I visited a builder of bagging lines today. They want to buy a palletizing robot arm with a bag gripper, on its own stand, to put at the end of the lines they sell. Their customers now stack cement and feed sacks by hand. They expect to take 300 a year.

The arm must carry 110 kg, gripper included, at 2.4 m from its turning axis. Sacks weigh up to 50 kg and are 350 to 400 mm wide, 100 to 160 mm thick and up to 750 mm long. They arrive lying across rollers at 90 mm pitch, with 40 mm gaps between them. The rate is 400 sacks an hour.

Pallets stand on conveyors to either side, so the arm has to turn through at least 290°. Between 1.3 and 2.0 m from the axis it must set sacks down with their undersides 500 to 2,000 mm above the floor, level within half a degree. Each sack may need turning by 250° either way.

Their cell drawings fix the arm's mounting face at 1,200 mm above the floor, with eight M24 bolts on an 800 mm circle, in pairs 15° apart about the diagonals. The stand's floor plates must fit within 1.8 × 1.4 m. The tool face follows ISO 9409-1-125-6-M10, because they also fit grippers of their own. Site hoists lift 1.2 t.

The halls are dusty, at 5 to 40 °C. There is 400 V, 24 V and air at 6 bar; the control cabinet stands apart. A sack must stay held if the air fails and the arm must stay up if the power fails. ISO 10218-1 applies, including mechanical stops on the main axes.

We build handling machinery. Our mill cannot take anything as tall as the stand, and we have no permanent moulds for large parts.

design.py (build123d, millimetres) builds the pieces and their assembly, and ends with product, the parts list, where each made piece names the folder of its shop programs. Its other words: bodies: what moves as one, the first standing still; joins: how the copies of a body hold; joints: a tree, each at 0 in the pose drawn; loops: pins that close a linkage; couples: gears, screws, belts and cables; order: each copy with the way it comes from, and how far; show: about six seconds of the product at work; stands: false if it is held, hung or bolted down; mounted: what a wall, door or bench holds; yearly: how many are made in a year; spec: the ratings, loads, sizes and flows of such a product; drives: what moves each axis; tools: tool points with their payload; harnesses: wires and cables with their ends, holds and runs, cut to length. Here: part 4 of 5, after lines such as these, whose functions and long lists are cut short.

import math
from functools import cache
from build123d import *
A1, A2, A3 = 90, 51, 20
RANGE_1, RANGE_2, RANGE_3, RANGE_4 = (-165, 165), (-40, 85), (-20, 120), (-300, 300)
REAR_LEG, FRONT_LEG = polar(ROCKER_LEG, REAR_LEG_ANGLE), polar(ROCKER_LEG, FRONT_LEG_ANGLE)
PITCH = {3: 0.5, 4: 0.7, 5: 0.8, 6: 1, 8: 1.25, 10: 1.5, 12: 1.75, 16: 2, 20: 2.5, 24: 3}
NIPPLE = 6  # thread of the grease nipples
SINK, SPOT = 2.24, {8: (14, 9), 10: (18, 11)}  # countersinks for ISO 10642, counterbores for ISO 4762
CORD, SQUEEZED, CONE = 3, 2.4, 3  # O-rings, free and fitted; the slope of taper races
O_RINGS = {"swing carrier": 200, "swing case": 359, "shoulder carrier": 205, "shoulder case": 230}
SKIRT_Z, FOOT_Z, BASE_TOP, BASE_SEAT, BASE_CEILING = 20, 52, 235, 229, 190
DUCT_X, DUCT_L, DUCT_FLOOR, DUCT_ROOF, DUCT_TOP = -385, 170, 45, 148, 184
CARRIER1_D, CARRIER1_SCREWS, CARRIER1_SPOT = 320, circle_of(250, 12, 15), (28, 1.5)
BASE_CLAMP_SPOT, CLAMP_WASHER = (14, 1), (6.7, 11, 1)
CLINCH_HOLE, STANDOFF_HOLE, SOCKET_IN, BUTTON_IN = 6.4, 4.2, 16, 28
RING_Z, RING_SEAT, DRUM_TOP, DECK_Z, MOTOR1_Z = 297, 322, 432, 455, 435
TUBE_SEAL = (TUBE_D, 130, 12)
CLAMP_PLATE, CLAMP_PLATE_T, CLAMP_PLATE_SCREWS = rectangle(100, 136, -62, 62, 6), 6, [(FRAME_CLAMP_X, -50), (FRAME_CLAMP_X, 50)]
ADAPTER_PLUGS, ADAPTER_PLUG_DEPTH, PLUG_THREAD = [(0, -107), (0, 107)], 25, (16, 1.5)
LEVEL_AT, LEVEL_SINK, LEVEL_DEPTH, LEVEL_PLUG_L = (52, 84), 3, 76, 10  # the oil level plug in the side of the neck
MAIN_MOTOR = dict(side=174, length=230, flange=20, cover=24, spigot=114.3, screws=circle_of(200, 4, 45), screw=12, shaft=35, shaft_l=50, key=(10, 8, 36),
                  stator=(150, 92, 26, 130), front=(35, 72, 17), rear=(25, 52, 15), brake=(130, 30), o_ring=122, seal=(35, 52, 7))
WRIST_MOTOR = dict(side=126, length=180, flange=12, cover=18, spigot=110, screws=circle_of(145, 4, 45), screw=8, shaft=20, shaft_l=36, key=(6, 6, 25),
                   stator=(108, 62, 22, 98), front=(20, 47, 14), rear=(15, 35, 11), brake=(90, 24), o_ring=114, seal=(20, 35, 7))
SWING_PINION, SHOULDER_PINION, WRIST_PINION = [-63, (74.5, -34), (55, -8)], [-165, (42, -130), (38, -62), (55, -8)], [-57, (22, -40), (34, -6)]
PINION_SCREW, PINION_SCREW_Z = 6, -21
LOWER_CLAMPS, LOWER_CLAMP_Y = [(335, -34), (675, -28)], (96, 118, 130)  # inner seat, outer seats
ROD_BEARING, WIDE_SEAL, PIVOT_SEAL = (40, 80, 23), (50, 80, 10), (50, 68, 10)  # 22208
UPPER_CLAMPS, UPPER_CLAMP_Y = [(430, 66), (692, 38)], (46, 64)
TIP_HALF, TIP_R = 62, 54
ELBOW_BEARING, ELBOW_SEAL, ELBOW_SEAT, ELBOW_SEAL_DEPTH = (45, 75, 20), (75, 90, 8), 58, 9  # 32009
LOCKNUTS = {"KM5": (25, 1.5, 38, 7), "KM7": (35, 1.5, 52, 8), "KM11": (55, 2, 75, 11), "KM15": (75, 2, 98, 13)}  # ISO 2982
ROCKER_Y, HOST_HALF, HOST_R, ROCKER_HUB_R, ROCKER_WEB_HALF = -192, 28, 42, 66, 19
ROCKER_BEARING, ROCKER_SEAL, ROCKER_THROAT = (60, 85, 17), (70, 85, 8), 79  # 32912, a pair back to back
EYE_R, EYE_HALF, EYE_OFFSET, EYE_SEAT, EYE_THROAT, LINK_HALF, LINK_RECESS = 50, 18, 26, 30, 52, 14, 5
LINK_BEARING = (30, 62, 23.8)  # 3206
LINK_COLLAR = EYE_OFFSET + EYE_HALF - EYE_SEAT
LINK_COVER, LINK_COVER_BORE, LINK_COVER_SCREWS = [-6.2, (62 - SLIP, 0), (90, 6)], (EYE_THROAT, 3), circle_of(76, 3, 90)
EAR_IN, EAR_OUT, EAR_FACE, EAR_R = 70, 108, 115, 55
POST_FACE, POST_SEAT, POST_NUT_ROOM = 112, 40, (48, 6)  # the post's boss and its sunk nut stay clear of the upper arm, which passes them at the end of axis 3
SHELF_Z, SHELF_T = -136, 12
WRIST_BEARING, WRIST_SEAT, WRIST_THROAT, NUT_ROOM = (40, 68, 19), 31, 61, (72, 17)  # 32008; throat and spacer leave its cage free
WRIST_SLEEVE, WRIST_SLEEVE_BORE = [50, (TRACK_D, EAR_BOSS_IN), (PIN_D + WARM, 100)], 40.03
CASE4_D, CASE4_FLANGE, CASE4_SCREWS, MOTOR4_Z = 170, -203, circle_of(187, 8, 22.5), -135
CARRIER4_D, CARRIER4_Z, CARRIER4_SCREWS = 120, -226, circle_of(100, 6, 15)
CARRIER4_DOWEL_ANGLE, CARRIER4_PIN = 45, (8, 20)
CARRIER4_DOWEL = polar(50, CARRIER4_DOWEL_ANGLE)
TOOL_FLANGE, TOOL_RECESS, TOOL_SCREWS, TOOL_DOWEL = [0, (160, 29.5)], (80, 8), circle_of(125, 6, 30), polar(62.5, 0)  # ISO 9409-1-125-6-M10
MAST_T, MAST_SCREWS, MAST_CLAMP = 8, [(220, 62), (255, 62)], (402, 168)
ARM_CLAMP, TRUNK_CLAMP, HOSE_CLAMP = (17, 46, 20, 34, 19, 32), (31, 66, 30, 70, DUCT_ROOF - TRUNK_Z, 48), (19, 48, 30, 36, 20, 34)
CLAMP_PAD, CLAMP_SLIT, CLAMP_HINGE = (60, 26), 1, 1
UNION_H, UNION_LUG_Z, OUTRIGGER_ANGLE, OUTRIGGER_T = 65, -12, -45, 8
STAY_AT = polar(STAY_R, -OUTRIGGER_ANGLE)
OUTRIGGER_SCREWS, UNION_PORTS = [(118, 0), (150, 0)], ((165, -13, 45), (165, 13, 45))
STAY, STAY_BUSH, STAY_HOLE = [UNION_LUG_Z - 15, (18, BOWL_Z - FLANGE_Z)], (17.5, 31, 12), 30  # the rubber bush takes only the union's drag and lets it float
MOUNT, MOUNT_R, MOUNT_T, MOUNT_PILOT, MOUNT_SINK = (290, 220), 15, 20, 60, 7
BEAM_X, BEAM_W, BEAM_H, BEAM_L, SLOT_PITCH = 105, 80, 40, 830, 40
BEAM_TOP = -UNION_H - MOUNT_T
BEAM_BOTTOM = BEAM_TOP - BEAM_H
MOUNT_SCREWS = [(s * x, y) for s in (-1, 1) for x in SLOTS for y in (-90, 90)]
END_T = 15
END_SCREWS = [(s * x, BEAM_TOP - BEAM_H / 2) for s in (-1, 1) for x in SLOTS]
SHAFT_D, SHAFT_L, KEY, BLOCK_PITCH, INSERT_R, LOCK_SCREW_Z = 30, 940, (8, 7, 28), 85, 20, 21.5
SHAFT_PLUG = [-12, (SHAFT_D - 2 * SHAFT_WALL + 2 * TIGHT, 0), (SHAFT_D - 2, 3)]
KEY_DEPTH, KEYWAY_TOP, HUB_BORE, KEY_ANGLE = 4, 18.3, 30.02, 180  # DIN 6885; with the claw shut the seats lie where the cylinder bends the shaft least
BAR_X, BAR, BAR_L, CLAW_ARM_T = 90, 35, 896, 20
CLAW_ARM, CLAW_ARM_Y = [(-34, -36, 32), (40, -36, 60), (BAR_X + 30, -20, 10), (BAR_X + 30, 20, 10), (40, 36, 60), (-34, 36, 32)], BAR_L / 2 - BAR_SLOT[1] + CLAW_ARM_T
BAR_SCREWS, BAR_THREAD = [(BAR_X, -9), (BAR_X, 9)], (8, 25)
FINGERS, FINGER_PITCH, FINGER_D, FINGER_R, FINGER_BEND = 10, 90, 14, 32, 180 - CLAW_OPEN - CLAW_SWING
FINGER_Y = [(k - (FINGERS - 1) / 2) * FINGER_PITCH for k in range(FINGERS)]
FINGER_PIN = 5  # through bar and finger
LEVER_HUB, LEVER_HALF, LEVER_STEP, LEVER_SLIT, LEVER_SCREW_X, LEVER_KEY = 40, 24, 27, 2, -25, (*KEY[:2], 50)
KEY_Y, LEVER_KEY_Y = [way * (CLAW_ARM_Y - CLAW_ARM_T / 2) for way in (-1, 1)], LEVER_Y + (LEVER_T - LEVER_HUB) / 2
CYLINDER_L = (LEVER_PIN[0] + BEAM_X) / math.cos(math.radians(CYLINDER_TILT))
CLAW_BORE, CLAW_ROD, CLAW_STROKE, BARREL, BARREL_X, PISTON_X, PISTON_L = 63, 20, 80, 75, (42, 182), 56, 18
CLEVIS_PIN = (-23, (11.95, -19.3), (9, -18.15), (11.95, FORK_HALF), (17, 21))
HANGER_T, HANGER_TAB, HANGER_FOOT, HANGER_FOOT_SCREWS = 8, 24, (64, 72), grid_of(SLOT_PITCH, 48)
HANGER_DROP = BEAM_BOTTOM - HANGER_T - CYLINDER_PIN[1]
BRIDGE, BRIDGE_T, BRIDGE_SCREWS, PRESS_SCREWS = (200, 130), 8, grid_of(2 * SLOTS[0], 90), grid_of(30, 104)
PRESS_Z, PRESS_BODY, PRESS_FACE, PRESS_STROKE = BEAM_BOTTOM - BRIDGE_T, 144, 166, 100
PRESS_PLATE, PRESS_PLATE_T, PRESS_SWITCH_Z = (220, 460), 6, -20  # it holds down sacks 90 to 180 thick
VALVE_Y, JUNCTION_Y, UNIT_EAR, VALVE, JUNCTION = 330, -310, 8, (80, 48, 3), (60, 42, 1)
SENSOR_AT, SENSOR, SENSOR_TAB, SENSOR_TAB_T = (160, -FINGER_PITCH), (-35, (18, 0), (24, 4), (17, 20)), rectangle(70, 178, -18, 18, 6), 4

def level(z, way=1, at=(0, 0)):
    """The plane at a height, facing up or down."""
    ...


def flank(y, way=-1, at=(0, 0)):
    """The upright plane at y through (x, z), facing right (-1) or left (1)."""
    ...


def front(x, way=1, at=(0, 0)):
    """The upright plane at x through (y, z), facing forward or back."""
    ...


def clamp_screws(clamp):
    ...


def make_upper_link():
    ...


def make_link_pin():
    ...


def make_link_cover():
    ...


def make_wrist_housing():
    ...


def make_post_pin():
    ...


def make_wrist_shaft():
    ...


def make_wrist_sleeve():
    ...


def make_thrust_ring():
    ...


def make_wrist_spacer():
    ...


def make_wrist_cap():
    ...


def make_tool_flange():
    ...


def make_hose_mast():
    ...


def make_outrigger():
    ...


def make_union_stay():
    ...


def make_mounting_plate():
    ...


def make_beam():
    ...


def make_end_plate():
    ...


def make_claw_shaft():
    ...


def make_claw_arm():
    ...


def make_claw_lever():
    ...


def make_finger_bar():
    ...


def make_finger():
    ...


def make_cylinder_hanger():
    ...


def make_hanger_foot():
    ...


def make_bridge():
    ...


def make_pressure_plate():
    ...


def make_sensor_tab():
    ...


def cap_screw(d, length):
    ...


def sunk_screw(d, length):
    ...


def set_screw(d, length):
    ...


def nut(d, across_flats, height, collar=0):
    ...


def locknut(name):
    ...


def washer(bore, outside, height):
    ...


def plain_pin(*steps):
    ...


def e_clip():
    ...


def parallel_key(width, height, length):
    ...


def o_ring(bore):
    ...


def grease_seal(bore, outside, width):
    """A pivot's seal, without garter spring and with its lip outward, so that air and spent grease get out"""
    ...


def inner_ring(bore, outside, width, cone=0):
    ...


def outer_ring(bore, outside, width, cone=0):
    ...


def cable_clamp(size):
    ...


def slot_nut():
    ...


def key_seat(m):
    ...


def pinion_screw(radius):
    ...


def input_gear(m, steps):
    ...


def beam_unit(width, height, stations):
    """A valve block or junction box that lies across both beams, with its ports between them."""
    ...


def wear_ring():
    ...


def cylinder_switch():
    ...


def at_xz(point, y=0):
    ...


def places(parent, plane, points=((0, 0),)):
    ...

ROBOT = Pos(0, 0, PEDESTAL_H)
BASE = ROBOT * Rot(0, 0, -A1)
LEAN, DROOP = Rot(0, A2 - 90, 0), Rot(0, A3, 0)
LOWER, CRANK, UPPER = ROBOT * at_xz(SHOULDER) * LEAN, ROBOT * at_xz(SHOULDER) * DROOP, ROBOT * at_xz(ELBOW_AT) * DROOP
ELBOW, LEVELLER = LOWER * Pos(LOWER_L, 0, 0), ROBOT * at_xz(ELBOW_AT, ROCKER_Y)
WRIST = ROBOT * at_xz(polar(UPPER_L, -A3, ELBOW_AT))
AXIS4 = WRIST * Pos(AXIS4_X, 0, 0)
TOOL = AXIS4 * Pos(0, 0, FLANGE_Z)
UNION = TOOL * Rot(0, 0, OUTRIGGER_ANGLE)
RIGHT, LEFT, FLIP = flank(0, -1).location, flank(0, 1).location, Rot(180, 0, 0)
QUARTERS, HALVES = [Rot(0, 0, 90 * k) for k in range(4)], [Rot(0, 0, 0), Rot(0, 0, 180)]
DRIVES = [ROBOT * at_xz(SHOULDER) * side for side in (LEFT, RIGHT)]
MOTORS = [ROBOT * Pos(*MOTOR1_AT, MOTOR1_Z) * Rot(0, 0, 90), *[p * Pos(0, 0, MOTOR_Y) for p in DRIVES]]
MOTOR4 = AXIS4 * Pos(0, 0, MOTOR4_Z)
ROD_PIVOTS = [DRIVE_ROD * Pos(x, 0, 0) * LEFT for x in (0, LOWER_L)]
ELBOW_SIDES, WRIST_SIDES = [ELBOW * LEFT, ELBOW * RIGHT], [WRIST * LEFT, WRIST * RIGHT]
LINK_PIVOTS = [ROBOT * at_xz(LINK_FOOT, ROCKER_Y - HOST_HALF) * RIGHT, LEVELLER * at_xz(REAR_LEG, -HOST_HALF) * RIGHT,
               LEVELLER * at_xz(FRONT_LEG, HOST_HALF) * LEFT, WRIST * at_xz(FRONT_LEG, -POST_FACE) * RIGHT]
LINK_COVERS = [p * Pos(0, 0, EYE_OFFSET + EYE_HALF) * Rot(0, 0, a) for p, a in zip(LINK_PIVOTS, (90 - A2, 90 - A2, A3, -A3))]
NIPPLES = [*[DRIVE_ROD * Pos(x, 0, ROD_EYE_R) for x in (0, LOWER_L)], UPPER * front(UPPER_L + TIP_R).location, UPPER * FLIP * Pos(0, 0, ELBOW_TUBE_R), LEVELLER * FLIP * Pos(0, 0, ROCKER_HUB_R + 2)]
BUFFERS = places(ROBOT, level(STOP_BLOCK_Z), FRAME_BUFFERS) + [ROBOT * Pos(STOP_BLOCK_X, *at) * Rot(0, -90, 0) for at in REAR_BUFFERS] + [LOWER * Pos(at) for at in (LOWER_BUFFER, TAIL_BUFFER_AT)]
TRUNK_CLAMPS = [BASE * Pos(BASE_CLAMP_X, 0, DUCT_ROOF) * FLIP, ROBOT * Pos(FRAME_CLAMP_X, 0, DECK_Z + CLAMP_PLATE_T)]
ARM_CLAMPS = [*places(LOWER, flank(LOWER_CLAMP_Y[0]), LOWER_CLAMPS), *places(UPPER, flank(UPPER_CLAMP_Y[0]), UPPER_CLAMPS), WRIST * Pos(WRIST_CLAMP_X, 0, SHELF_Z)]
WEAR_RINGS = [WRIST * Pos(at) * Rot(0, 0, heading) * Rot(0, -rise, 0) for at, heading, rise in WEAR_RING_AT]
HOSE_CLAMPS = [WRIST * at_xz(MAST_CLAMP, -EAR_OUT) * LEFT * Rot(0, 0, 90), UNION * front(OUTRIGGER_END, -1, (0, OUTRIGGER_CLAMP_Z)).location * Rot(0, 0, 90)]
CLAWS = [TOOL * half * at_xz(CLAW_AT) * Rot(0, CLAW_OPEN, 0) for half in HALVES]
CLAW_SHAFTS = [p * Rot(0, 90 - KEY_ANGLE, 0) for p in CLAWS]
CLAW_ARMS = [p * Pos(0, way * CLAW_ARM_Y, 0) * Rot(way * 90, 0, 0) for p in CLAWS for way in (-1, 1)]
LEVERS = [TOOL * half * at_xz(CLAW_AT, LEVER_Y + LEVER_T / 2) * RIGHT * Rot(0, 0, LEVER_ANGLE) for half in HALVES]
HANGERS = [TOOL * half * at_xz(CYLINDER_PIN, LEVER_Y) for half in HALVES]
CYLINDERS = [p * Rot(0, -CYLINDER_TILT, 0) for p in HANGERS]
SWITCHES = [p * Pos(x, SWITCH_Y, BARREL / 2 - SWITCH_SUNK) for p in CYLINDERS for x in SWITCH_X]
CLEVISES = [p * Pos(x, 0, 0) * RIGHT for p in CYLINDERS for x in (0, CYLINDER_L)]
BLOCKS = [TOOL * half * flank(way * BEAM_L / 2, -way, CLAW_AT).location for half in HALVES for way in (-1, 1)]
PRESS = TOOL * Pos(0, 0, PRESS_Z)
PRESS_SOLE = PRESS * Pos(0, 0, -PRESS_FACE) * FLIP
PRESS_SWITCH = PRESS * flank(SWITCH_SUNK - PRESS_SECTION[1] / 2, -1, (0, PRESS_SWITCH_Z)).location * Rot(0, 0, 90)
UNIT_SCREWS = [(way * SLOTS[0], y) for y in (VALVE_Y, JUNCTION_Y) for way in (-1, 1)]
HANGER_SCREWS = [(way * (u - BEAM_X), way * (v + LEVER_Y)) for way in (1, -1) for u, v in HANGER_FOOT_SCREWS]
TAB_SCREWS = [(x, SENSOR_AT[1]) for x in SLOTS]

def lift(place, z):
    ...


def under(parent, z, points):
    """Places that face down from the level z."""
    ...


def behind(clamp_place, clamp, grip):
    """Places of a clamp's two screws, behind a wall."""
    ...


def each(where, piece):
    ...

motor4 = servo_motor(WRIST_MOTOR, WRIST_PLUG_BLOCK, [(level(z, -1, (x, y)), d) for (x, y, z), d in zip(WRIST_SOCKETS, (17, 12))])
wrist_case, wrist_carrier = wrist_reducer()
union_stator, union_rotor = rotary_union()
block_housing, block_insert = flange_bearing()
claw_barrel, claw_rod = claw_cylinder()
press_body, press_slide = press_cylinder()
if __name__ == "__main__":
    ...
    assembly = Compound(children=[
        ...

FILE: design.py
        LEVELLER * at_xz(FRONT_LEG, HOST_HALF + EYE_OFFSET) * DROOP * make_upper_link(),  # Upper link-1
        *each(LINK_PIVOTS[:3], make_link_pin()),  # Link pin
        LINK_PIVOTS[3] * make_post_pin(),  # Post pin-1
        *each([lift(p, -grip) * FLIP for p, grip in zip(LINK_PIVOTS, [2 * HOST_HALF] * 3 + [POST_SEAT])], locknut("KM5")),  # Pin locknut
        *each([lift(p, LINK_COLLAR) for p in LINK_PIVOTS], inner_ring(*LINK_BEARING)),  # Link bearing inner
        *each([lift(p, LINK_COLLAR) for p in LINK_PIVOTS], outer_ring(*LINK_BEARING)),  # Link bearing outer
        *each([lift(p, LINK_COLLAR + LINK_BEARING[2]) for p in LINK_PIVOTS], locknut("KM5")),  # Link locknut
        *each(LINK_COVERS, make_link_cover()),  # Link cover
        *each([q for p in LINK_COVERS for q in places(p, level(LINK_COVER[-1][1]), LINK_COVER_SCREWS)], sunk_screw(4, 16)),  # Link cover screw
        WRIST * make_wrist_housing(),  # Wrist housing-1
        *each([lift(p, WRIST_SEAT) for p in WRIST_SIDES], inner_ring(*WRIST_BEARING, CONE)),  # Wrist bearing inner
        *each([lift(p, WRIST_SEAT) for p in WRIST_SIDES], outer_ring(*WRIST_BEARING, CONE)),  # Wrist bearing outer
        *each([lift(p, TIP_HALF - 1 - PIVOT_SEAL[2]) for p in WRIST_SIDES], grease_seal(*PIVOT_SEAL)),  # Wrist seal
        WRIST * LEFT * make_wrist_shaft(),  # Wrist shaft-1
        WRIST * LEFT * make_wrist_sleeve(),  # Wrist sleeve-1
        WRIST * RIGHT * make_thrust_ring(),  # Thrust ring-1
        WRIST * LEFT * make_wrist_spacer(),  # Wrist spacer-1

        lift(WRIST * LEFT, WRIST_SLEEVE[-1][1]) * locknut("KM7"),  # Wrist locknut-1
        WRIST * LEFT * make_wrist_cap(),  # Wrist cap-1
        AXIS4 * wrist_case,  # Wrist case-1
        *each(under(AXIS4, CASE4_FLANGE, CASE4_SCREWS), cap_screw(8, 35)),  # Wrist case screw
        AXIS4 * wrist_carrier,  # Wrist carrier-1
        MOTOR4 * input_gear(WRIST_MOTOR, WRIST_PINION),  # Wrist pinion-1
        *each([p * pinion_screw(m["shaft"] / 2 + PINION_SCREW).location for p, m in zip([*MOTORS, MOTOR4], [MAIN_MOTOR] * 3 + [WRIST_MOTOR])], set_screw(6, 6)),  # Pinion set screw
        MOTOR4 * motor4["housing"],  # Wrist motor housing-1
        MOTOR4 * motor4["cover"],  # Wrist motor cover-1
        MOTOR4 * motor4["stator"],  # Wrist motor stator-1
        MOTOR4 * motor4["rotor"],  # Wrist motor rotor-1
        MOTOR4 * motor4["front bearing"],  # Wrist motor front bearing-1
        MOTOR4 * motor4["rear bearing"],  # Wrist motor rear bearing-1
        MOTOR4 * motor4["brake"],  # Wrist motor brake-1
        MOTOR4 * motor4["resolver"],  # Wrist motor resolver-1
        MOTOR4 * motor4["shaft seal"],  # Wrist motor shaft seal-1
        MOTOR4 * key_seat(WRIST_MOTOR).location * parallel_key(*WRIST_MOTOR["key"]),  # Wrist motor key-1
        lift(MOTOR4, SQUEEZED / 2) * o_ring(WRIST_MOTOR["o_ring"]),  # Wrist motor O-ring-1
        *each(places(MOTOR4, level(WRIST_MOTOR["flange"]), WRIST_MOTOR["screws"]), cap_screw(8, 25)),  # Wrist motor screw
        TOOL * make_tool_flange(),  # Tool flange-1
        *each(under(TOOL, SPOT[8][1], CARRIER4_SCREWS), cap_screw(8, 30)),  # Tool flange screw
        TOOL * Pos(*TOOL_DOWEL, -10) * plain_pin(0, (10, 20)),  # Tool dowel-1
        AXIS4 * Pos(*CARRIER4_DOWEL, CARRIER4_Z - CARRIER4_PIN[1] / 2) * plain_pin(0, CARRIER4_PIN),  # Carrier dowel-1
        WRIST * flank(-EAR_OUT).location * make_hose_mast(),  # Hose mast-1
        *each(places(WRIST, flank(-EAR_OUT - MAST_T), MAST_SCREWS), cap_screw(6, 20)),  # Mast screw
        *each(TRUNK_CLAMPS, cable_clamp(TRUNK_CLAMP)),  # Trunk clamp
        *each(ARM_CLAMPS, cable_clamp(ARM_CLAMP)),  # Arm clamp
        *each(HOSE_CLAMPS, cable_clamp(HOSE_CLAMP)),  # Hose clamp
        *each(WEAR_RINGS, wear_ring()),  # Wear ring
        *each(behind(TRUNK_CLAMPS[0], TRUNK_CLAMP, DUCT_TOP - DUCT_ROOF - BASE_CLAMP_SPOT[1]), washer(*CLAMP_WASHER)),  # Base clamp washer
        *each(behind(TRUNK_CLAMPS[0], TRUNK_CLAMP, DUCT_TOP - DUCT_ROOF - BASE_CLAMP_SPOT[1] + CLAMP_WASHER[2]), cap_screw(6, 100)),  # Base clamp screw
        *each(behind(TRUNK_CLAMPS[1], TRUNK_CLAMP, CLAMP_PLATE_T), sunk_screw(6, 70)),  # Frame clamp screw
        *each(behind(ARM_CLAMPS[0], ARM_CLAMP, LOWER_CLAMP_Y[1] - LOWER_CLAMP_Y[0]), cap_screw(6, 55)),  # Lower clamp screw
        *each(behind(ARM_CLAMPS[1], ARM_CLAMP, LOWER_CLAMP_Y[2] - LOWER_CLAMP_Y[0]), cap_screw(6, 65)),  # Fork clamp screw
        *each([q for p in ARM_CLAMPS[2:4] for q in behind(p, ARM_CLAMP, UPPER_CLAMP_Y[1] - UPPER_CLAMP_Y[0])], cap_screw(6, 50)),  # Upper clamp screw
        *each(behind(ARM_CLAMPS[4], ARM_CLAMP, SHELF_T), cap_screw(6, 45)),  # Wrist clamp screw
        *each([q for p, t in zip(HOSE_CLAMPS, (MAST_T, OUTRIGGER_T)) for q in behind(p, HOSE_CLAMP, t)], cap_screw(6, 40)),  # Hose clamp screw
        UNION * union_stator,  # Union stator-1
        TOOL * union_rotor,  # Union rotor-1
        UNION * make_outrigger(),  # Outrigger-1
        *each(under(UNION, UNION_LUG_Z - OUTRIGGER_T, OUTRIGGER_SCREWS), cap_screw(8, 25)),  # Outrigger screw
        UNION * Pos(*STAY_AT) * make_union_stay(),  # Union stay-1
        UNION * Pos(*STAY_AT, UNION_LUG_Z - (OUTRIGGER_T + STAY_BUSH[2]) / 2) * washer(*STAY_BUSH),  # Stay bush-1
        *each(under(UNION, STAY[0], [STAY_AT]), cap_screw(8, 110)),  # Stay screw
        lift(TOOL, BEAM_TOP) * make_mounting_plate(),  # Mounting plate-1
        *each(under(TOOL, BEAM_TOP + SPOT[10][1], TOOL_SCREWS), cap_screw(10, 90)),  # Gripper screw
        *each([TOOL * half * Pos(BEAM_X, 0, BEAM_TOP - BEAM_H / 2) * RIGHT for half in HALVES], make_beam()),  # Beam
        *each(places(TOOL, level(BEAM_TOP), MOUNT_SCREWS + UNIT_SCREWS) + under(TOOL, BEAM_BOTTOM, BRIDGE_SCREWS + HANGER_SCREWS + TAB_SCREWS), slot_nut()),  # Slot nut
        *each(places(TOOL, level(-UNION_H - MOUNT_SINK), MOUNT_SCREWS), cap_screw(8, 25)),  # Beam screw
        *each([TOOL * half * Pos(0, -BEAM_L / 2, 0) * RIGHT for half in HALVES], make_end_plate()),  # End plate
        *each([q for half in HALVES for q in places(TOOL * half, flank(-BEAM_L / 2 - END_T), END_SCREWS)], cap_screw(8, 35)),  # End screw
        *each(BLOCKS, block_housing),  # Flange bearing outer
        *each([lift(p, 2) for p in BLOCKS], block_insert),  # Flange bearing inner
        *each([p * front(SHAFT_D / 2 + 5, 1, (0, 2 + LOCK_SCREW_Z)).location for p in BLOCKS], set_screw(5, 5)),  # Bearing set screw
        *each([p * Pos(u * BLOCK_PITCH / 2, 0, 10) for p in BLOCKS for u in (-1, 1)], cap_screw(10, 25)),  # Flange bearing screw
        *each(CLAW_SHAFTS, make_claw_shaft()),  # Claw shaft
        *each([lift(p * side, SHAFT_L / 2) for p in CLAWS for side in (RIGHT, LEFT)], plain_pin(*SHAFT_PLUG)),  # Shaft plug
        *each([p * Pos(0, y, SHAFT_D / 2 - KEY_DEPTH) for p in CLAW_SHAFTS for y in KEY_Y], parallel_key(*KEY)),  # Claw key
        *each([p * Pos(0, LEVER_KEY_Y, SHAFT_D / 2 - KEY_DEPTH) for p in CLAW_SHAFTS], parallel_key(*LEVER_KEY)),  # Lever key
        *each(CLAW_ARMS, make_claw_arm()),  # Claw arm
        *each(LEVERS, make_claw_lever()),  # Claw lever
        *each([p * front(KEY_DEPTH - KEY[1] - SHAFT_D / 2 - 12, -1, (0, CLAW_ARM_T / 2)).location for p in CLAW_ARMS], set_screw(6, 12)),  # Arm set screw
        *each([p * flank(SPOT[8][1] - LEVER_HALF, -1, (LEVER_SCREW_X, LEVER_HUB / 2)).location for p in LEVERS], cap_screw(8, 35)),  # Pinch screw
        *each(CLAWS, make_finger_bar()),  # Finger bar
        *each([p * flank(way * CLAW_ARM_Y, way, at).location for p in CLAWS for way in (-1, 1) for at in BAR_SCREWS], cap_screw(8, 35)),  # Bar screw
        *each([p * Pos(0, y, 0) for p in CLAWS for y in FINGER_Y], make_finger()),  # Finger
        *each([p * Pos(BAR_X, y, -BAR / 2) for p in CLAWS for y in FINGER_Y], washer(3, FINGER_PIN, BAR)),  # Finger pin
        *each([p * flank(HANGER_T / 2).location for p in HANGERS], make_cylinder_hanger()),  # Cylinder hanger
        *each([lift(p, HANGER_DROP) for p in HANGERS], make_hanger_foot()),  # Hanger foot
        *each(under(TOOL, BEAM_BOTTOM - HANGER_T, HANGER_SCREWS), cap_screw(8, 20)),  # Hanger screw
        *each(CYLINDERS, claw_barrel),  # Claw cylinder barrel
        *each(CYLINDERS, claw_rod),  # Claw cylinder rod
        *each(SWITCHES, cylinder_switch()),  # Cylinder switch
        *each(CLEVISES, plain_pin(*CLEVIS_PIN)),  # Clevis pin
        *each([lift(p, CLEVIS_PIN[1][1]) for p in CLEVISES], e_clip()),  # Clevis clip
        PRESS * make_bridge(),  # Bridge-1
        *each(under(PRESS, 0, BRIDGE_SCREWS), cap_screw(8, 20)),  # Bridge screw
        PRESS * press_body,  # Press cylinder body-1
        PRESS_SWITCH * cylinder_switch(),  # Press switch-1
        *each(places(PRESS, level(BRIDGE_T), PRESS_SCREWS), cap_screw(8, 20)),  # Press cylinder screw
        PRESS * press_slide,  # Press cylinder slide-1
        PRESS_SOLE * make_pressure_plate(),  # Pressure plate-1
        *each(places(PRESS_SOLE, level(PRESS_PLATE_T), PRESS_SCREWS), sunk_screw(8, 20)),  # Pressure plate screw
        TOOL * Pos(0, VALVE_Y, BEAM_TOP) * beam_unit(*VALVE),  # Valve block-1
        TOOL * Pos(0, JUNCTION_Y, BEAM_TOP) * beam_unit(*JUNCTION),  # Junction box-1
        *each(places(TOOL, level(BEAM_TOP + UNIT_EAR), UNIT_SCREWS), cap_screw(8, 20)),  # Unit screw
        TOOL * Pos(0, SENSOR_AT[1], BEAM_BOTTOM - SENSOR_TAB_T) * make_sensor_tab(),  # Sensor tab-1
        *each(under(TOOL, BEAM_BOTTOM - SENSOR_TAB_T, TAB_SCREWS), cap_screw(8, 16)),  # Sensor tab screw
        TOOL * Pos(*SENSOR_AT, BEAM_BOTTOM) * plain_pin(*SENSOR),  # Bag sensor-1
        TOOL * Pos(*SENSOR_AT, BEAM_BOTTOM - SENSOR_TAB_T) * FLIP * nut(18, 24, 4),  # Sensor nut-1
    ])


# ---- The product: pieces
WHITE, BLACK, RED = "#f1f0ea paint", "#1e2023 paint", "#8c1c24 paint"
IRON, CAST_ALU, MILD, ALLOY, ALU, STAINLESS = "ductile iron", "aluminium A356", "mild steel S235", "alloy steel 42CrMo4", "aluminium 6061-T6", "stainless steel 304"
SHEET_ALU = "aluminium 5052-H32"
MOTOR_PARTS = ("housing", "cover", "stator", "front bearing", "rear bearing", "brake", "resolver", "shaft seal", "rotor")


def made(material, finish, *names, **more):
    return {name: {"folder": name.lower().replace(" ", "_"), "material": material, "finish": finish, **more} for name in names}


def standard(size, *names, **more):
    return {name: {"bought": size, **more} for name in names}


def unit(name, finish, grams, material="steel", **more):
    return {"bought": name, "finish": finish, "material": material, "grams": grams, **more}


def threads(d, points, z0, z1, pitch=None, male=False):
    return [{"male": male, "d": d, "pitch": pitch or PITCH[d], "from": [*p, z0], "to": [*p, z1]} for p in points]


def own_thread(d, pitch, z0, z1, male=True):
    return threads(d, [(0, 0)], z0, z1, pitch, male)


def bearing(piece, name, grams, **inner):
    return {f"{piece} inner": unit(name, "steel", 0.25 * grams, **inner), f"{piece} outer": unit(name, "steel", 0.75 * grams)}


def locknuts(size, grams, *names):
    d, pitch, _, height = LOCKNUTS[size]
    return {name: unit(f"locknut {size}, M{d}x{pitch}", "steel", grams, threads=own_thread(d, pitch, 0, height, False)) for name in names}


def seals(size, grams, *names, kind="springless shaft seal"):
    return {name: unit("{} {}x{}x{}".format(kind, *size), "black rubber", grams, "rubber NBR") for name in names}


def motor_pieces(piece, name, grams):
    looks = zip((WHITE, WHITE, "copper", "steel", "steel", "blackened steel", "brass", "black rubber", "steel"), ("aluminium",) * 2 + ("steel",) * 5 + ("rubber FKM", "steel"))
    return {f"{piece} {part}": unit(name, finish, g, material) for part, g, (finish, material) in zip(MOTOR_PARTS, grams, looks)}


def pinion_piece(name, grams, m, steps):
    ends = [[-d / 2, 0, PINION_SCREW_Z] for d in (steps[-1][0], m["shaft"])]
    return unit(name, "steel", grams, threads=[{"male": False, "d": PINION_SCREW, "pitch": PITCH[PINION_SCREW], "from": ends[0], "to": ends[1]}])


def clamp_piece(size, grams):
    inserts = threads(6, [(0, v) for v in clamp_screws(size)], size[4] + CLAMP_SLIT / 2, size[3])
    return unit(f"hinged split cable clamp {size[0]} mm with M6 inserts in its upper jaw", "black plastic", grams, "PA6", threads=inserts)


SWING_UNIT = "hollow cycloidal reducer, size 320C, 150:1 with its centre gear and pinion"
SHOULDER_UNIT = "cycloidal reducer, size 500N, 200:1 with its pinion"
WRIST_UNIT = "sealed cycloidal reducer, size 42N, 51:1 with motor flange and pinion"
UNION_UNIT = "rotary union for ISO 9409-1-125, one air way, 12-way slip ring 24 V 2 A"
CLAW_UNIT = "pneumatic cylinder 63 x 80, 10 bar, with clevises, piloted check valves and two fitted 24 V switches"
PRESS_UNIT = "guided pneumatic cylinder 40 x 100, 10 bar, with a fitted 24 V switch"
pieces = {
    **made(MILD, BLACK, "Floor runner", "Floor tie", "Floor toe", "Leg", "Middle rail", "Top rail", "Gusset", "Top plate"),
    **made(IRON, WHITE, "Base", "Frame", "Motor flange", "Lower arm", "Crank", "Drive rod", "Upper arm"),
    **made(CAST_ALU, WHITE, "Rocker", "Lower link", "Upper link", "Wrist housing"),
    **made(ALLOY, "blackened steel", "Guide sleeve", "Crank stub", "Rod sleeve", "Elbow journal", "Rocker journal", "Tie rod", "Link pin", "Post pin", "Wrist sleeve", "Thrust ring", "Tool flange"),
    **made("steel C45", "blackened steel", "Rocker spacer", "Wrist spacer"),
    **made("acetal (POM)", "black plastic", "Cable bush"),
    **made(ALLOY, WHITE, "Rod pin", "Wrist shaft", "Stop pin"),
    **made("steel C45", "steel", "Cable tube", "Claw shaft"),
    **made("stainless steel 430", "stainless steel", "Foot shim"),
    **made(ALU, WHITE, "Elbow cap", "Rocker ring", "Journal plug", "Link cover", "Wrist cap"),
    **made(STAINLESS, "stainless steel", "Connector box", "Box front", "Box rear", "Box lid", "Connector plate"),
    **made(STAINLESS, "blackened steel", "Finger"),
    **made(MILD, "zinc steel", "Base cover", "Base hatch", "Clamp plate", "Buffer back", "Arm buffer back", "Tail buffer back", "Cylinder hanger", "Hanger foot", "Sensor tab"),
    **made("steel C45", "zinc steel", "Claw lever"),
    **made(MILD, WHITE, "Hose mast"),
    **made(SHEET_ALU, WHITE, "Outrigger"),
    **made(ALU, "aluminium", "Union stay", "Mounting plate", "End plate", "Finger bar", "Bridge", "Pressure plate"),
    **made("aluminium 6063-T6", "#2b2d30 paint", "Beam"),
    **made(ALU, RED, "Claw arm"),
    **made(ALU, "#dcdcf4 paint", "Sign plate"),
    **made("rubber NBR", "white rubber", "Buffer", "Arm buffer", "Tail buffer"),
    **made("foam", "black rubber", "Lid gasket", "Plate gasket"),  # closed-cell EPDM
    **made("FR4", "green", "Measuring board", "Brake board"),
    **motor_pieces("Motor", "AC servo motor 4.5 kW 22 N m at 2000 rpm, 4000 rpm at most, 400 V 12 A, with 24 V 35 N m brake, resolver and shaft seal", (5200, 700, 8000, 290, 130, 2200, 250, 15, 5400)),
    **motor_pieces("Wrist motor", "AC servo motor 1.3 kW 5.4 N m at 2300 rpm, 4000 rpm at most, 400 V 3.5 A, with 24 V 8 N m brake, resolver and shaft seal", (1900, 280, 3200, 110, 45, 850, 250, 8, 1900)),
    "Swing case": unit(SWING_UNIT, WHITE, 23000),
    "Swing carrier": unit(SWING_UNIT, "steel", 50000, threads=threads(16, CARRIER1_SCREWS, BASE_SEAT, BASE_SEAT + 38)),
    "Centre gear": unit(SWING_UNIT, "steel", 12000),
    "Swing pinion": pinion_piece(SWING_UNIT, 1200, MAIN_MOTOR, SWING_PINION),
    "Shoulder case": unit(SHOULDER_UNIT, WHITE, 22000),
    "Shoulder carrier": unit(SHOULDER_UNIT, WHITE, 35000),
    "Shoulder pinion": pinion_piece(SHOULDER_UNIT, 1700, MAIN_MOTOR, SHOULDER_PINION),
    "Wrist case": unit(WRIST_UNIT, WHITE, 7500, threads=threads(8, WRIST_MOTOR["screws"], MOTOR4_Z, MOTOR4_Z - 18)),
    "Wrist carrier": unit(WRIST_UNIT, "steel", 4800, threads=threads(8, CARRIER4_SCREWS, CARRIER4_Z, CARRIER4_Z + 18)),
    "Wrist pinion": pinion_piece(WRIST_UNIT, 220, WRIST_MOTOR, WRIST_PINION),
    **bearing("Crank bearing", "sealed spherical roller bearing BS2-2210-2RS, 50x90x28", 700),
    **bearing("Rod bearing", "spherical roller bearing 22208", 530),
    **bearing("Elbow bearing", "taper roller bearing 32009", 340),
    **bearing("Rocker bearing", "taper roller bearing 32912", 290),
    **bearing("Link bearing", "double-row angular contact bearing 3206-2RS", 290),
    **bearing("Wrist bearing", "taper roller bearing 32008", 270),
    **bearing("Flange bearing", "flange bearing unit UFL006, 30 mm", 330,
              threads=[{"male": False, "d": 5, "pitch": PITCH[5], "from": [INSERT_R, 0, LOCK_SCREW_Z], "to": [SHAFT_D / 2, 0, LOCK_SCREW_Z]}]),
    **standard("ISO4026 M5x5", "Bearing set screw"),
    **seals(TUBE_SEAL, 70, "Tube seal", kind="radial shaft seal"), **seals(WIDE_SEAL, 45, "Wide rod seal"), **seals(PIVOT_SEAL, 25, "Rod seal", "Wrist seal", "Rocker ring seal"),
    **seals(ELBOW_SEAL, 25, "Elbow seal"), **seals(ROCKER_SEAL, 25, "Rocker seal"),
    **locknuts("KM5", 28, "Pin locknut", "Link locknut"), **locknuts("KM7", 60, "Rod locknut", "Wrist locknut"),
    **locknuts("KM11", 160, "Rocker locknut"), **locknuts("KM15", 300, "Ring nut"),
    **{name: {"bought": f"ORING {bore}x{CORD}", "material": "rubber NBR"} for name, bore in (
        ("Swing carrier O-ring", O_RINGS["swing carrier"]), ("Swing case O-ring", O_RINGS["swing case"]), ("Hub O-ring", O_RINGS["shoulder carrier"]),
        ("Flange O-ring", O_RINGS["shoulder case"]), ("Motor O-ring", MAIN_MOTOR["o_ring"]), ("Wrist motor O-ring", WRIST_MOTOR["o_ring"]))},
    **standard("ISO4017 M24x80", "Base bolt", finish="blackened steel"), **standard("ISO7089 M24", "Base washer", finish="blackened steel"),
    **standard("ISO4762 M16x140", "Hub screw"), **standard("ISO4762 M16x70", "Swing carrier screw"),
    **standard("ISO4762 M12x50", "Cheek screw", finish=WHITE), **standard("ISO4762 M12x45", "Swing case screw", finish=WHITE), **standard("ISO4762 M12x35", "Motor screw", finish=WHITE),
    **standard("ISO4762 M12x40", "Shoulder motor screw", finish=WHITE),
    **standard("ISO4762 M10x90", "Gripper screw"), **standard("ISO4762 M10x25", "Flange bearing screw"), **standard("ISO4762 M8x110", "Stay screw"),
    **standard("ISO4762 M8x35", "Wrist case screw", "End screw", "Bar screw", "Pinch screw"), **standard("ISO4762 M8x30", "Tool flange screw"),
    **standard("ISO4762 M8x25", "Beam screw", "Outrigger screw", "Wrist motor screw"),
    **standard("ISO4762 M8x20", "Box screw", "Buffer screw", "Hanger screw", "Bridge screw", "Press cylinder screw", "Unit screw"),
    **standard("ISO4762 M8x16", "Sensor tab screw"),
    **standard("ISO4762 M6x100", "Base clamp screw"), **standard("ISO4762 M6x65", "Fork clamp screw"), **standard("ISO4762 M6x55", "Lower clamp screw"),
    **standard("ISO4762 M6x50", "Upper clamp screw"), **standard("ISO4762 M6x45", "Wrist clamp screw"), **standard("ISO4762 M6x40", "Hose clamp screw"),
    **standard("ISO4762 M6x12", "Base cover screw"), **standard("ISO4762 M6x10", "Earth screw"), **standard("ISO4762 M5x20", "Gland screw"),
    **standard("ISO4762 M6x20", "Mast screw"), **standard("ISO4762 M6x16", "Clamp plate screw"),
    **standard("ISO4762 M5x16", "Sign screw"), **standard("ISO4762 M5x12", "Lid screw"), **standard("ISO4762 M5x10", "Plate screw"), **standard("ISO4762 M5x8", "Battery screw"),
    **standard("ISO4762 M4x8", "Socket screw"), **standard("ISO4762 M3x8", "Board screw"),
    **standard("ISO10642 M4x16", "Rocker ring screw", "Link cover screw", "Elbow cap screw", finish=WHITE),
    **standard("ISO10642 M6x70", "Frame clamp screw"), **standard("ISO10642 M8x20", "Pressure plate screw"),
    **standard("ISO4026 M6x6", "Pinion set screw"), **standard("ISO4026 M6x12", "Arm set screw"), **standard("ISO4026 M8x8", "Stop set screw"),
    **standard("STUD M6x12", "Earth stud", "Hatch stud"), **standard("ISO4032 M6", "Earth nut", "Hatch nut"),
    **standard("ISO7089 M16", "Tie washer"), **standard("ISO7040 M16", "Tie nut"), **standard("ISO2338 10x20", "Tool dowel"), **standard("ISO2338 8x20", "Carrier dowel"),
    **standard("CLINCH M5", "Clinch nut"), **standard("STANDOFF M3x12", "Standoff"), **standard("DIN6799 9", "Clevis clip"),
    "Motor key": unit("parallel key DIN 6885 10x8x36", "steel", 21), "Wrist motor key": unit("parallel key DIN 6885 6x6x25", "steel", 7),
    "Claw key": unit("parallel key DIN 6885 8x7x28", "steel", 12), "Lever key": unit("parallel key DIN 6885 8x7x50", "steel", 21),
    "Clevis pin": unit("clevis pin 12 x 41 with groove", "steel", 41), "Base clamp washer": unit("bonded sealing washer M6", "zinc steel", 0.4),
    "Finger pin": unit("spring pin ISO 8752 5x35", "blackened steel", 3.4), "Rod circlip": unit("circlip DIN 472 80x2.5", "blackened steel", 22, "spring steel", flexible=True),
    "Grease nipple": unit("grease nipple DIN 71412 A M6", "zinc steel", 3, threads=own_thread(NIPPLE, PITCH[NIPPLE], 0, -5)),
    "Earth washer": unit("toothed lock washer DIN 6797 A 6.4", "zinc steel", 0.4), "Sealing washer": unit("bonded sealing washer M8", "zinc steel", 0.7),
    "Stay bush": unit("rubber bush 17.5x31x12", "black rubber", 7, "rubber NBR"), "Shaft plug": unit("ribbed tube plug for a bore of 14", "black plastic", 3, "LDPE"),
    "Gland half": unit("half of a split EMC cable gland IP67, with conductive face gasket, slit EPDM inserts for 14 cables and contact springs round 8 screens", "aluminium", 190, "aluminium"),
    "Release button": unit("push button M16 IP67 with guard collar, normally open, 24 V 3 A DC-13", "black plastic", 18, "PA6", threads=own_thread(16, 1.5, 0, -SOCKET_IN)),
    "Slot nut": unit("T-slot nut M8, slot 8", "zinc steel", 16, threads=own_thread(8, PITCH[8], -4.5, -11.7, False)),
    "Oil plug": unit("screw plug M16x1.5, thread coated with sealant", "blackened steel", 35, threads=own_thread(*PLUG_THREAD, 0, -12)),
    "Level plug": unit("socket pipe plug DIN 906 M16x1.5, thread coated with sealant", WHITE, 13, threads=own_thread(*PLUG_THREAD, 0, -LEVEL_PLUG_L)),
    "Trunk clamp": clamp_piece(TRUNK_CLAMP, 130), "Arm clamp": clamp_piece(ARM_CLAMP, 35), "Hose clamp": clamp_piece(HOSE_CLAMP, 50),
    "Wear ring": unit("split wear ring for corrugated conduit 16, snaps shut in its grooves", "black plastic", 25, "PA6"),
    "Battery": unit("lithium backup battery pack 3.6 V 5 Ah, fused, with lead", "blue plastic", 60, "ABS"),
    "Power socket": unit("heavy-duty bulkhead socket 16B, 32 poles 500 V 16 A, leading PE contact, earth frame with five terminals and four screen clamps", "aluminium", 200, "aluminium"),
    "Signal socket": unit("M23 panel socket, 12 poles", "chrome", 60, "brass", threads=own_thread(25, 1.5, 0, -SOCKET_IN)),
    "Tool socket": unit("M12 panel socket, 12 poles", "chrome", 25, "brass", threads=own_thread(16, 1.5, 0, -SOCKET_IN)),
    "Air inlet": unit("push-in bulkhead union 8 mm", "chrome", 25, "brass", threads=own_thread(16, 1.5, 0, -SOCKET_IN)),
    "Signal socket nut": unit("panel nut M25x1.5", "chrome", 10, "brass", threads=own_thread(25, 1.5, 0, 4, False)),
    "Panel nut": unit("panel nut M16x1.5", "chrome", 4, "brass", threads=own_thread(16, 1.5, 0, 4, False)),
    "Union stator": unit(UNION_UNIT, "aluminium", 1500, "aluminium", threads=threads(8, OUTRIGGER_SCREWS, UNION_LUG_Z, UNION_LUG_Z + 20)),
    "Union rotor": unit(UNION_UNIT, "aluminium", 2900, "aluminium"),
    "Claw cylinder barrel": unit(CLAW_UNIT, "aluminium", 1450, "aluminium"), "Claw cylinder rod": unit(CLAW_UNIT, "chrome", 820),
    "Press cylinder body": unit(PRESS_UNIT, "aluminium", 1700, "aluminium", threads=threads(8, PRESS_SCREWS, 0, -14)),
    "Press cylinder slide": unit(PRESS_UNIT, "chrome", 1200, threads=threads(8, PRESS_SCREWS, -PRESS_FACE, 14 - PRESS_FACE)),
    "Valve block": unit("valve block, 5/2 solenoid valves 24 V 1 W, bistable for the claws, with pressure switch", "grey plastic", 1400, "aluminium"),
    "Junction box": unit("sensor and valve junction box 24 V, IP67", "dark grey plastic", 450, "PA6"),
    "Cylinder switch": unit(CLAW_UNIT, "black plastic", 3, "PA6"), "Press switch": unit(PRESS_UNIT, "black plastic", 3, "PA6"),
    "Bag sensor": unit("optical sensor M18x1 24 V PNP, background suppressed beyond 300 mm, with lead", "chrome", 60, "brass", threads=own_thread(18, 1, 0, SENSOR[0])),
    "Sensor nut": unit("sensor nut M18x1", "chrome", 7, "brass", threads=own_thread(18, 1, 0, 4, False)),
}


# ---- Bodies, joins and joints
def n(name, first, last=None):
    """Copies 1 to first, or first to last."""
    return [f"{name}-{k}" for k in (range(first, last + 1) if last else range(1, first + 1))]


def nth(k, *names):
    return [f"{name}-{k}" for name in names]


def share(name, count, k):
    """The k-th lot of count copies."""
    return n(name, count * (k - 1) + 1, count * k)


def motor_copies(piece, k):
    return nth(k, *[f"{piece} {part}" for part in MOTOR_PARTS])


def link_pin_set(k):
    return [LINK_PINS[k - 1]] + nth(k, "Pin locknut", "Link bearing inner", "Link locknut")


def link_eye_set(k):
    return nth(k, "Link bearing outer", "Link cover") + share("Link cover screw", 3, k)


def rod_pin_set(k):
    return nth(k, "Rod pin", "Rod sleeve", "Rod locknut", "Rod bearing inner")


def claw_set(k):
    lots = (("Claw key", 2), ("Claw arm", 2), ("Arm set screw", 2), ("Bar screw", 4), ("Finger", FINGERS), ("Finger pin", FINGERS), ("Flange bearing inner", 2),
            ("Bearing set screw", 2), ("Shaft plug", 2))
    return nth(k, "Claw shaft", "Claw lever", "Lever key", "Pinch screw", "Finger bar") + [c for name, count in lots for c in share(name, count, k)]


def point(place, *xyz):
    return [round(v, 3) for v in (place * Pos(*xyz or (0, 0, 0))).position]


def way(place, *xyz):
    return [round(v, 6) for v in (place * Pos(*xyz)).position - place.position]


SLOT_NUTS = len(MOUNT_SCREWS + UNIT_SCREWS + BRIDGE_SCREWS + HANGER_SCREWS + TAB_SCREWS)
SIDES, LINK_PINS = {1: "outer", 2: "inner"}, [*n("Link pin", 3), "Post pin-1"]
bodies = {
    "base": ["Base-1"],
    "frame": [*nth(1, "Frame", "Swing case", "Swing case O-ring", "Tube seal", "Stop pin", "Stop set screw", "Clamp plate"), *n("Swing case screw", 16), *n("Buffer", 4), *n("Buffer back", 4), *n("Buffer screw", 4),
              *n("Clamp plate screw", 2), "Trunk clamp-2", *n("Frame clamp screw", 2), *n("Shoulder case", 2), *n("Flange O-ring", 2), *n("Motor flange", 2), *n("Cheek screw", 32),
              *n("Oil plug", 2, 6), *n("Level plug", 2), *[c for k in (1, 2, 3) for c in motor_copies("Motor", k)[:-1]], *n("Motor O-ring", 3), *n("Motor screw", 4), *n("Shoulder motor screw", 8), *link_pin_set(1)],
    "centre gear": ["Centre gear-1"],
    "rotor 1": nth(1, "Motor rotor", "Motor key", "Pinion set screw", "Swing pinion"),
    "rotor 2": [*nth(2, "Motor rotor", "Motor key", "Pinion set screw"), "Shoulder pinion-1"],
    "rotor 3": [*nth(3, "Motor rotor", "Motor key", "Pinion set screw"), "Shoulder pinion-2"],
    "lower arm": [*nth(1, "Lower arm", "Shoulder carrier", "Hub O-ring", "Crank bearing outer", "Elbow journal", "Rocker journal", "Tie rod", "Elbow cap", "Rocker locknut", "Journal plug", "Sign plate"),
                  *n("Hub screw", 12), *nth(1, "Arm buffer", "Arm buffer back", "Tail buffer", "Tail buffer back", "Rocker spacer"), *n("Buffer screw", 5, 8), *n("Arm clamp", 2),
                  *n("Lower clamp screw", 2), *n("Fork clamp screw", 2), *n("Elbow bearing inner", 2), *n("Tie washer", 2), *n("Tie nut", 2),
                  *n("Ring nut", 2), *n("Rocker bearing inner", 2), *n("Sign screw", 2), *n("Elbow cap screw", 2)],
    "crank": [*nth(1, "Crank", "Crank stub", "Crank bearing inner"), *nth(2, "Shoulder carrier", "Hub O-ring"), *n("Hub screw", 13, 24), *rod_pin_set(1)],
    "drive rod": ["Drive rod-1", *n("Rod bearing outer", 2), *n("Wide rod seal", 2), *n("Rod seal", 2), *n("Rod circlip", 2), *n("Grease nipple", 2)],
    "upper arm": ["Upper arm-1", *rod_pin_set(2), *n("Elbow bearing outer", 2), *n("Elbow seal", 2), *n("Wrist bearing outer", 2), *n("Wrist seal", 2), *n("Arm clamp", 3, 4), *n("Upper clamp screw", 4),
                  *n("Grease nipple", 3, 4)],
    "lower link": ["Lower link-1", *link_eye_set(1), *link_eye_set(2)],
    "rocker": [*nth(1, "Rocker", "Rocker ring", "Rocker seal", "Rocker ring seal"), "Grease nipple-5", *n("Rocker bearing outer", 2), *n("Rocker ring screw", 4), *link_pin_set(2), *link_pin_set(3)],
    "upper link": ["Upper link-1", *link_eye_set(3), *link_eye_set(4)],
    "wrist": [*nth(1, "Wrist housing", "Wrist shaft", "Wrist sleeve", "Wrist locknut", "Wrist cap", "Wrist case", "Wrist motor O-ring", "Hose mast", "Union stator", "Outrigger", "Union stay", "Stay screw"),
              *n("Wrist bearing inner", 2), *n("Wrist case screw", 8), *motor_copies("Wrist motor", 1)[:-1], *n("Wrist motor screw", 4), *n("Mast screw", 2), "Arm clamp-5", *n("Wrist clamp screw", 2),
              *n("Hose clamp", 2), *n("Hose clamp screw", 4), *n("Wear ring", 4), *n("Outrigger screw", 2), *nth(1, "Wrist spacer", "Thrust ring", "Stay bush"), *link_pin_set(4)],
    "rotor 4": [*nth(1, "Wrist motor rotor", "Wrist motor key", "Wrist pinion"), "Pinion set screw-4"],

    "gripper": [*nth(1, "Tool flange", "Wrist carrier", "Tool dowel", "Union rotor", "Mounting plate", "Bridge", "Press cylinder body", "Valve block", "Junction box", "Sensor tab", "Bag sensor", "Sensor nut"),
                *nth(1, "Carrier dowel", "Press switch"), *n("Tool flange screw", 6), *n("Gripper screw", 6), *n("Beam", 2), *n("Slot nut", SLOT_NUTS), *n("Beam screw", 8), *n("End plate", 2), *n("End screw", 8), *n("Flange bearing outer", 4),
                *n("Flange bearing screw", 8), *n("Cylinder hanger", 2), *n("Hanger foot", 2), *n("Hanger screw", 8), *n("Bridge screw", 4), *n("Press cylinder screw", 4), *n("Unit screw", 4), *n("Sensor tab screw", 2)],
    **{f"{side} claw": claw_set(k) for k, side in SIDES.items()},
    **{f"{side} barrel": nth(k, "Claw cylinder barrel") + share("Cylinder switch", 2, k) + nth(2 * k - 1, "Clevis pin", "Clevis clip") for k, side in SIDES.items()},
    **{f"{side} piston": nth(k, "Claw cylinder rod") + nth(2 * k, "Clevis pin", "Clevis clip") for k, side in SIDES.items()},
    "pressure plate": [*nth(1, "Press cylinder slide", "Pressure plate"), *n("Pressure plate screw", 4)],
}

# The pedestal and the cylinder hangers are MAG welded with fillets; the ends of the connector box are TIG welded tight from lip to lip.
welds = [(tie, runner) for tie in n("Floor tie", 4) for runner in n("Floor runner", 2)] + [(wall, "Connector box-1") for wall in nth(1, "Box front", "Box rear")]
welds += zip(n("Cylinder hanger", 2), n("Hanger foot", 2))
for k in (1, 2, 3, 4):
    leg, next_leg, runner, toe = f"Leg-{k}", f"Leg-{k % 4 + 1}", f"Floor runner-{2 if k < 3 else 1}", f"Floor toe-{k}"
    welds += [(toe, runner), (leg, runner), (leg, "Top plate-1"), (f"Top rail-{k}", "Top plate-1"), *zip(share("Gusset", 2, k), (runner, toe) if k % 2 else (toe, runner))]
    welds += [(other, leg) for other in share("Gusset", 2, k)] + [(rail, post) for rail in nth(k, "Middle rail", "Top rail") for post in (leg, next_leg)]
pressed = [
    *[(c, "Top plate-1") for c in n("Guide sleeve", 2)], *[(c, "Connector box-1") for c in [*n("Clinch nut", 6), *n("Standoff", 8), *n("Earth stud", 2)]],
    ("Cable tube-1", "Base-1"), ("Tube seal-1", "Frame-1"), ("Crank stub-1", "Crank-1"), ("Crank bearing inner-1", "Crank stub-1"), *[(c, "Base cover-1") for c in n("Hatch stud", 6)],
    *[(c, "Drive rod-1") for k in (1, 2) for c in nth(k, "Rod bearing outer", "Wide rod seal", "Rod seal")],
    *[(c, fork) for k, fork in ((1, "Crank-1"), (2, "Upper arm-1")) for c in nth(k, "Rod pin", "Rod sleeve")],
    *[(c, "Rocker-1") for c in [*n("Rocker bearing outer", 2), "Rocker seal-1"]], ("Rocker ring seal-1", "Rocker ring-1"),
    *[(c, f"Finger bar-{k}") for k in SIDES for c in share("Finger pin", FINGERS, k)], *zip(n("Finger pin", 2 * FINGERS), n("Finger", 2 * FINGERS)),
    *[(c, f"Claw shaft-{k}") for k in SIDES for c in share("Shaft plug", 2, k)], ("Stay bush-1", "Outrigger-1"), ("Stay bush-1", "Union stay-1"),
    *[(c, "Upper arm-1") for k in (1, 2) for c in nth(k, "Elbow bearing outer", "Elbow seal", "Wrist bearing outer", "Wrist seal")],
    ("Elbow journal-1", "Lower arm-1"), ("Rocker journal-1", "Lower arm-1"), ("Elbow bearing inner-1", "Elbow journal-1"), ("Elbow bearing inner-2", "Rocker journal-1"),
    ("Journal plug-1", "Rocker journal-1"), *zip(LINK_PINS, ("Frame-1", "Rocker-1", "Rocker-1", "Wrist housing-1")),
    ("Wrist shaft-1", "Wrist housing-1"), ("Wrist sleeve-1", "Wrist housing-1"), ("Wrist cap-1", "Wrist housing-1"), ("Tool dowel-1", "Tool flange-1"), ("Carrier dowel-1", "Wrist carrier-1"),
]
bonded = [*zip(n("Buffer", 4), n("Buffer back", 4)), ("Arm buffer-1", "Arm buffer back-1"), ("Tail buffer-1", "Tail buffer back-1")]
snapped = [*[(c, "Drive rod-1") for c in n("Rod circlip", 2)], *zip(n("Cable bush", 2), ("Cable tube-1", "Base-1"))]
pinched = [*zip(n("Claw lever", 2), n("Claw shaft", 2))]

X, Y, Z = [1, 0, 0], [0, 1, 0], [0, 0, 1]
BACK, RIGHTWARD, BELOW = [-1, 0, 0], [0, -1, 0], [0, 0, -1]


def hinge(name, on, moves, place, axis=Y, limits=None, pose=0):
    return {"name": name, "type": "hinge", "on": on, "moves": moves, "at": point(place), "axis": axis, **({"range": [v - pose for v in limits]} if limits else {})}


# The controller also keeps axis 3 within 65 degrees of axis 2, and the gripper off the pedestal; each range stands alone here
joints = [
    hinge("axis 1", "base", "frame", lift(ROBOT, RING_Z), Z, RANGE_1, A1),
    hinge("axis 2", "frame", "lower arm", LOWER, Y, RANGE_2, A2),
    hinge("axis 3", "frame", "crank", CRANK, Y, RANGE_3, A3),
    hinge("elbow", "lower arm", "upper arm", ELBOW),
    hinge("crank pin", "crank", "drive rod", ROD_PIVOTS[0]),
    hinge("link foot", "frame", "lower link", lift(LINK_PIVOTS[0], EYE_OFFSET)),
    hinge("rocker pivot", "lower arm", "rocker", LEVELLER),
    hinge("rocker pin", "rocker", "upper link", lift(LINK_PIVOTS[2], EYE_OFFSET)),
    hinge("wrist pivot", "upper arm", "wrist", WRIST),
    hinge("axis 4", "wrist", "gripper", lift(AXIS4, CASE4_FLANGE), Z, RANGE_4),
    hinge("centre gear", "base", "centre gear", lift(ROBOT, RING_Z), Z),
    *[hinge(f"motor {k}", "frame", f"rotor {k}", place, axis) for k, place, axis in zip((1, 2, 3), MOTORS, (Z, Y, Y))],
    hinge("motor 4", "wrist", "rotor 4", MOTOR4, Z),
    *[hinge(f"{side} claw", "gripper", f"{side} claw", CLAWS[k - 1], way(CLAWS[k - 1], *Y)) for k, side in SIDES.items()],
    *[hinge(f"{side} clevis", "gripper", f"{side} barrel", CYLINDERS[k - 1]) for k, side in SIDES.items()],
    *[{"name": f"{side} cylinder", "type": "slide", "on": f"{side} barrel", "moves": f"{side} piston", "at": point(CYLINDERS[k - 1], CYLINDER_L / 2, 0, 0),
       "axis": way(CYLINDERS[k - 1], *X), "range": [0, CLAW_STROKE]} for k, side in SIDES.items()],
    {"name": "press", "type": "slide", "on": "gripper", "moves": "pressure plate", "at": point(PRESS, 0, 0, -PRESS_BODY), "axis": BELOW, "range": [0, PRESS_STROKE]},
]
loops = [{"between": pair, "at": point(place), "axis": Y} for pair, place in (
    (["drive rod", "upper arm"], ROD_PIVOTS[1]), (["lower link", "rocker"], lift(LINK_PIVOTS[1], EYE_OFFSET)), (["upper link", "wrist"], lift(LINK_PIVOTS[3], EYE_OFFSET)),
    (["outer piston", "outer claw"], CLEVISES[1]), (["inner piston", "inner claw"], CLEVISES[3]))]
couples = [{"follows": follows, "drive": drive, "ratio": ratio, "between": pair, "unit": True} for follows, drive, ratio, pair in (
    ("motor 1", "axis 1", -150, nth(1, "Swing pinion", "Centre gear")), ("centre gear", "motor 1", -0.243, nth(1, "Centre gear", "Swing pinion")),
    ("motor 2", "axis 2", 200, nth(1, "Shoulder pinion", "Shoulder carrier")), ("motor 3", "axis 3", 200, nth(2, "Shoulder pinion", "Shoulder carrier")),
    ("motor 4", "axis 4", 51, nth(1, "Wrist pinion", "Wrist carrier")))]


# ---- Order of assembly
def put(copies, source=Z, travel=150):
    return {"put": [copies] if isinstance(copies, str) else copies, "from": source, "travel": travel}


def lead(copies, place, *moves):
    return {"put": put(copies)["put"], "path": [way(place, *move) for move in moves]}


def group(name, first, *steps):
    return {"group": name, "steps": [{"put": [first] if isinstance(first, str) else first}, *steps]}


def in_turn(source, *lots, travel=150):
    return [put(lot, source, travel) for lot in lots]


def rings(name, k):
    return nth(k, f"{name} inner", f"{name} outer")


def motor_group(axis, piece, k, pinion, place):
    return group(f"motor {axis}", motor_copies(piece, k), put(f"{piece} key-{k}", way(place, *X), 30), *in_turn(way(place, *BELOW), f"{piece} O-ring-{k}", pinion),
                 put(f"Pinion set screw-{axis}", way(place, *BACK), 30))


def shoulder_steps(k, side):
    return [group(f"reducer {k + 1}", nth(k, "Shoulder case", "Shoulder carrier"), put(f"Hub O-ring-{k}", [-v for v in side]), put(f"Flange O-ring-{k}", side)),
            motor_group(k + 1, "Motor", k + 1, f"Shoulder pinion-{k}", MOTORS[k]),
            *in_turn(side, f"@reducer {k + 1}", share("Hub screw", 12, k), f"Motor flange-{k}", share("Cheek screw", 16, k), n("Oil plug", 2 * k, 2 * k + 1),
                     f"@motor {k + 1}", share("Shoulder motor screw", 4, k), travel=260), put(f"Level plug-{k}", way(DRIVES[k - 1], *X), 40)]


def rod_pin_steps(k):
    return [put(f"Rod pin-{k}", RIGHTWARD), *in_turn(Y, *nth(k, "Rod sleeve", "Rod locknut"), travel=70)]


def nipple_step(k):
    return put(f"Grease nipple-{k}", way(NIPPLES[k - 1], *Z), 60)


def link_cover_steps(k, side):
    return in_turn(side, *nth(k, "Link locknut", "Link cover"), share("Link cover screw", 3, k), travel=30)


def claw_steps(k):
    place = CLAWS[k - 1]
    sides = [way(place, *RIGHTWARD), way(place, *Y)]
    return [put(share("Claw key", 2, k), way(CLAW_SHAFTS[k - 1], *Z), 30), *[put(arm, side, 60) for arm, side in zip(share("Claw arm", 2, k), sides)],
            put(f"Finger bar-{k}", way(place, *Z)), *[put(share("Bar screw", 2, 2 * k - 1 + i), side, 60) for i, side in enumerate(sides)],
            put(share("Arm set screw", 2, k), way(place, *BACK), 40), put(share("Finger", FINGERS, k), way(place, *X), 60), put(share("Finger pin", FINGERS, k), way(place, *Z), 40),
            *[put(plug, side, 30) for plug, side in zip(share("Shaft plug", 2, k), sides)]]


PANEL_OUT, PANEL_IN = way(BASE, *BACK), way(BASE, *X)
arm_steps = [
    group("reducer 1", nth(1, "Swing case", "Swing carrier", "Centre gear"), put("Swing case O-ring-1"), put("Swing carrier O-ring-1", BELOW)),
    group("base", "Base-1", put("Cable tube-1"), put("Oil plug-1", PANEL_IN, 40), put("Cable bush-2", BELOW, 220)),
    *in_turn(BELOW, "@reducer 1", n("Swing case screw", 16), "@base", n("Swing carrier screw", 12), travel=300), *in_turn(Z, ["Tube seal-1", "Oil plug-6"], "Cable bush-1", travel=40),
    put("Stop pin-1", Z, 300), put("Stop set screw-1", RIGHTWARD, 50),
    group("frame clamp", "Clamp plate-1", put("Trunk clamp-2"), put(n("Frame clamp screw", 2), BELOW)),
    *[group(f"buffer {k}", back, put(pad, way(place, *Z), 50)) for k, (place, (pad, back)) in enumerate(zip(BUFFERS, bonded), 1)],
    *in_turn(BACK, "@buffer 3", "@buffer 4", n("Buffer screw", 3, 4), travel=400),
    motor_group(1, "Motor", 1, "Swing pinion-1", MOTORS[0]),
    *in_turn(Z, "@buffer 1", "@buffer 2", n("Buffer screw", 2), "@motor 1", n("Motor screw", 4), travel=500),
    put("Link pin-1", RIGHTWARD), put("Pin locknut-1", Y),
    group("crank", "Crank-1", *in_turn(Y, "Crank stub-1", rings("Crank bearing", 1))),
    group("lower arm", "Lower arm-1", *in_turn(way(LOWER, *Z), "@buffer 5", "@buffer 6", n("Buffer screw", 5, 8)), put("@crank", RIGHTWARD)),
    put("@lower arm", Z, 500), *shoulder_steps(1, Y), *shoulder_steps(2, RIGHTWARD),
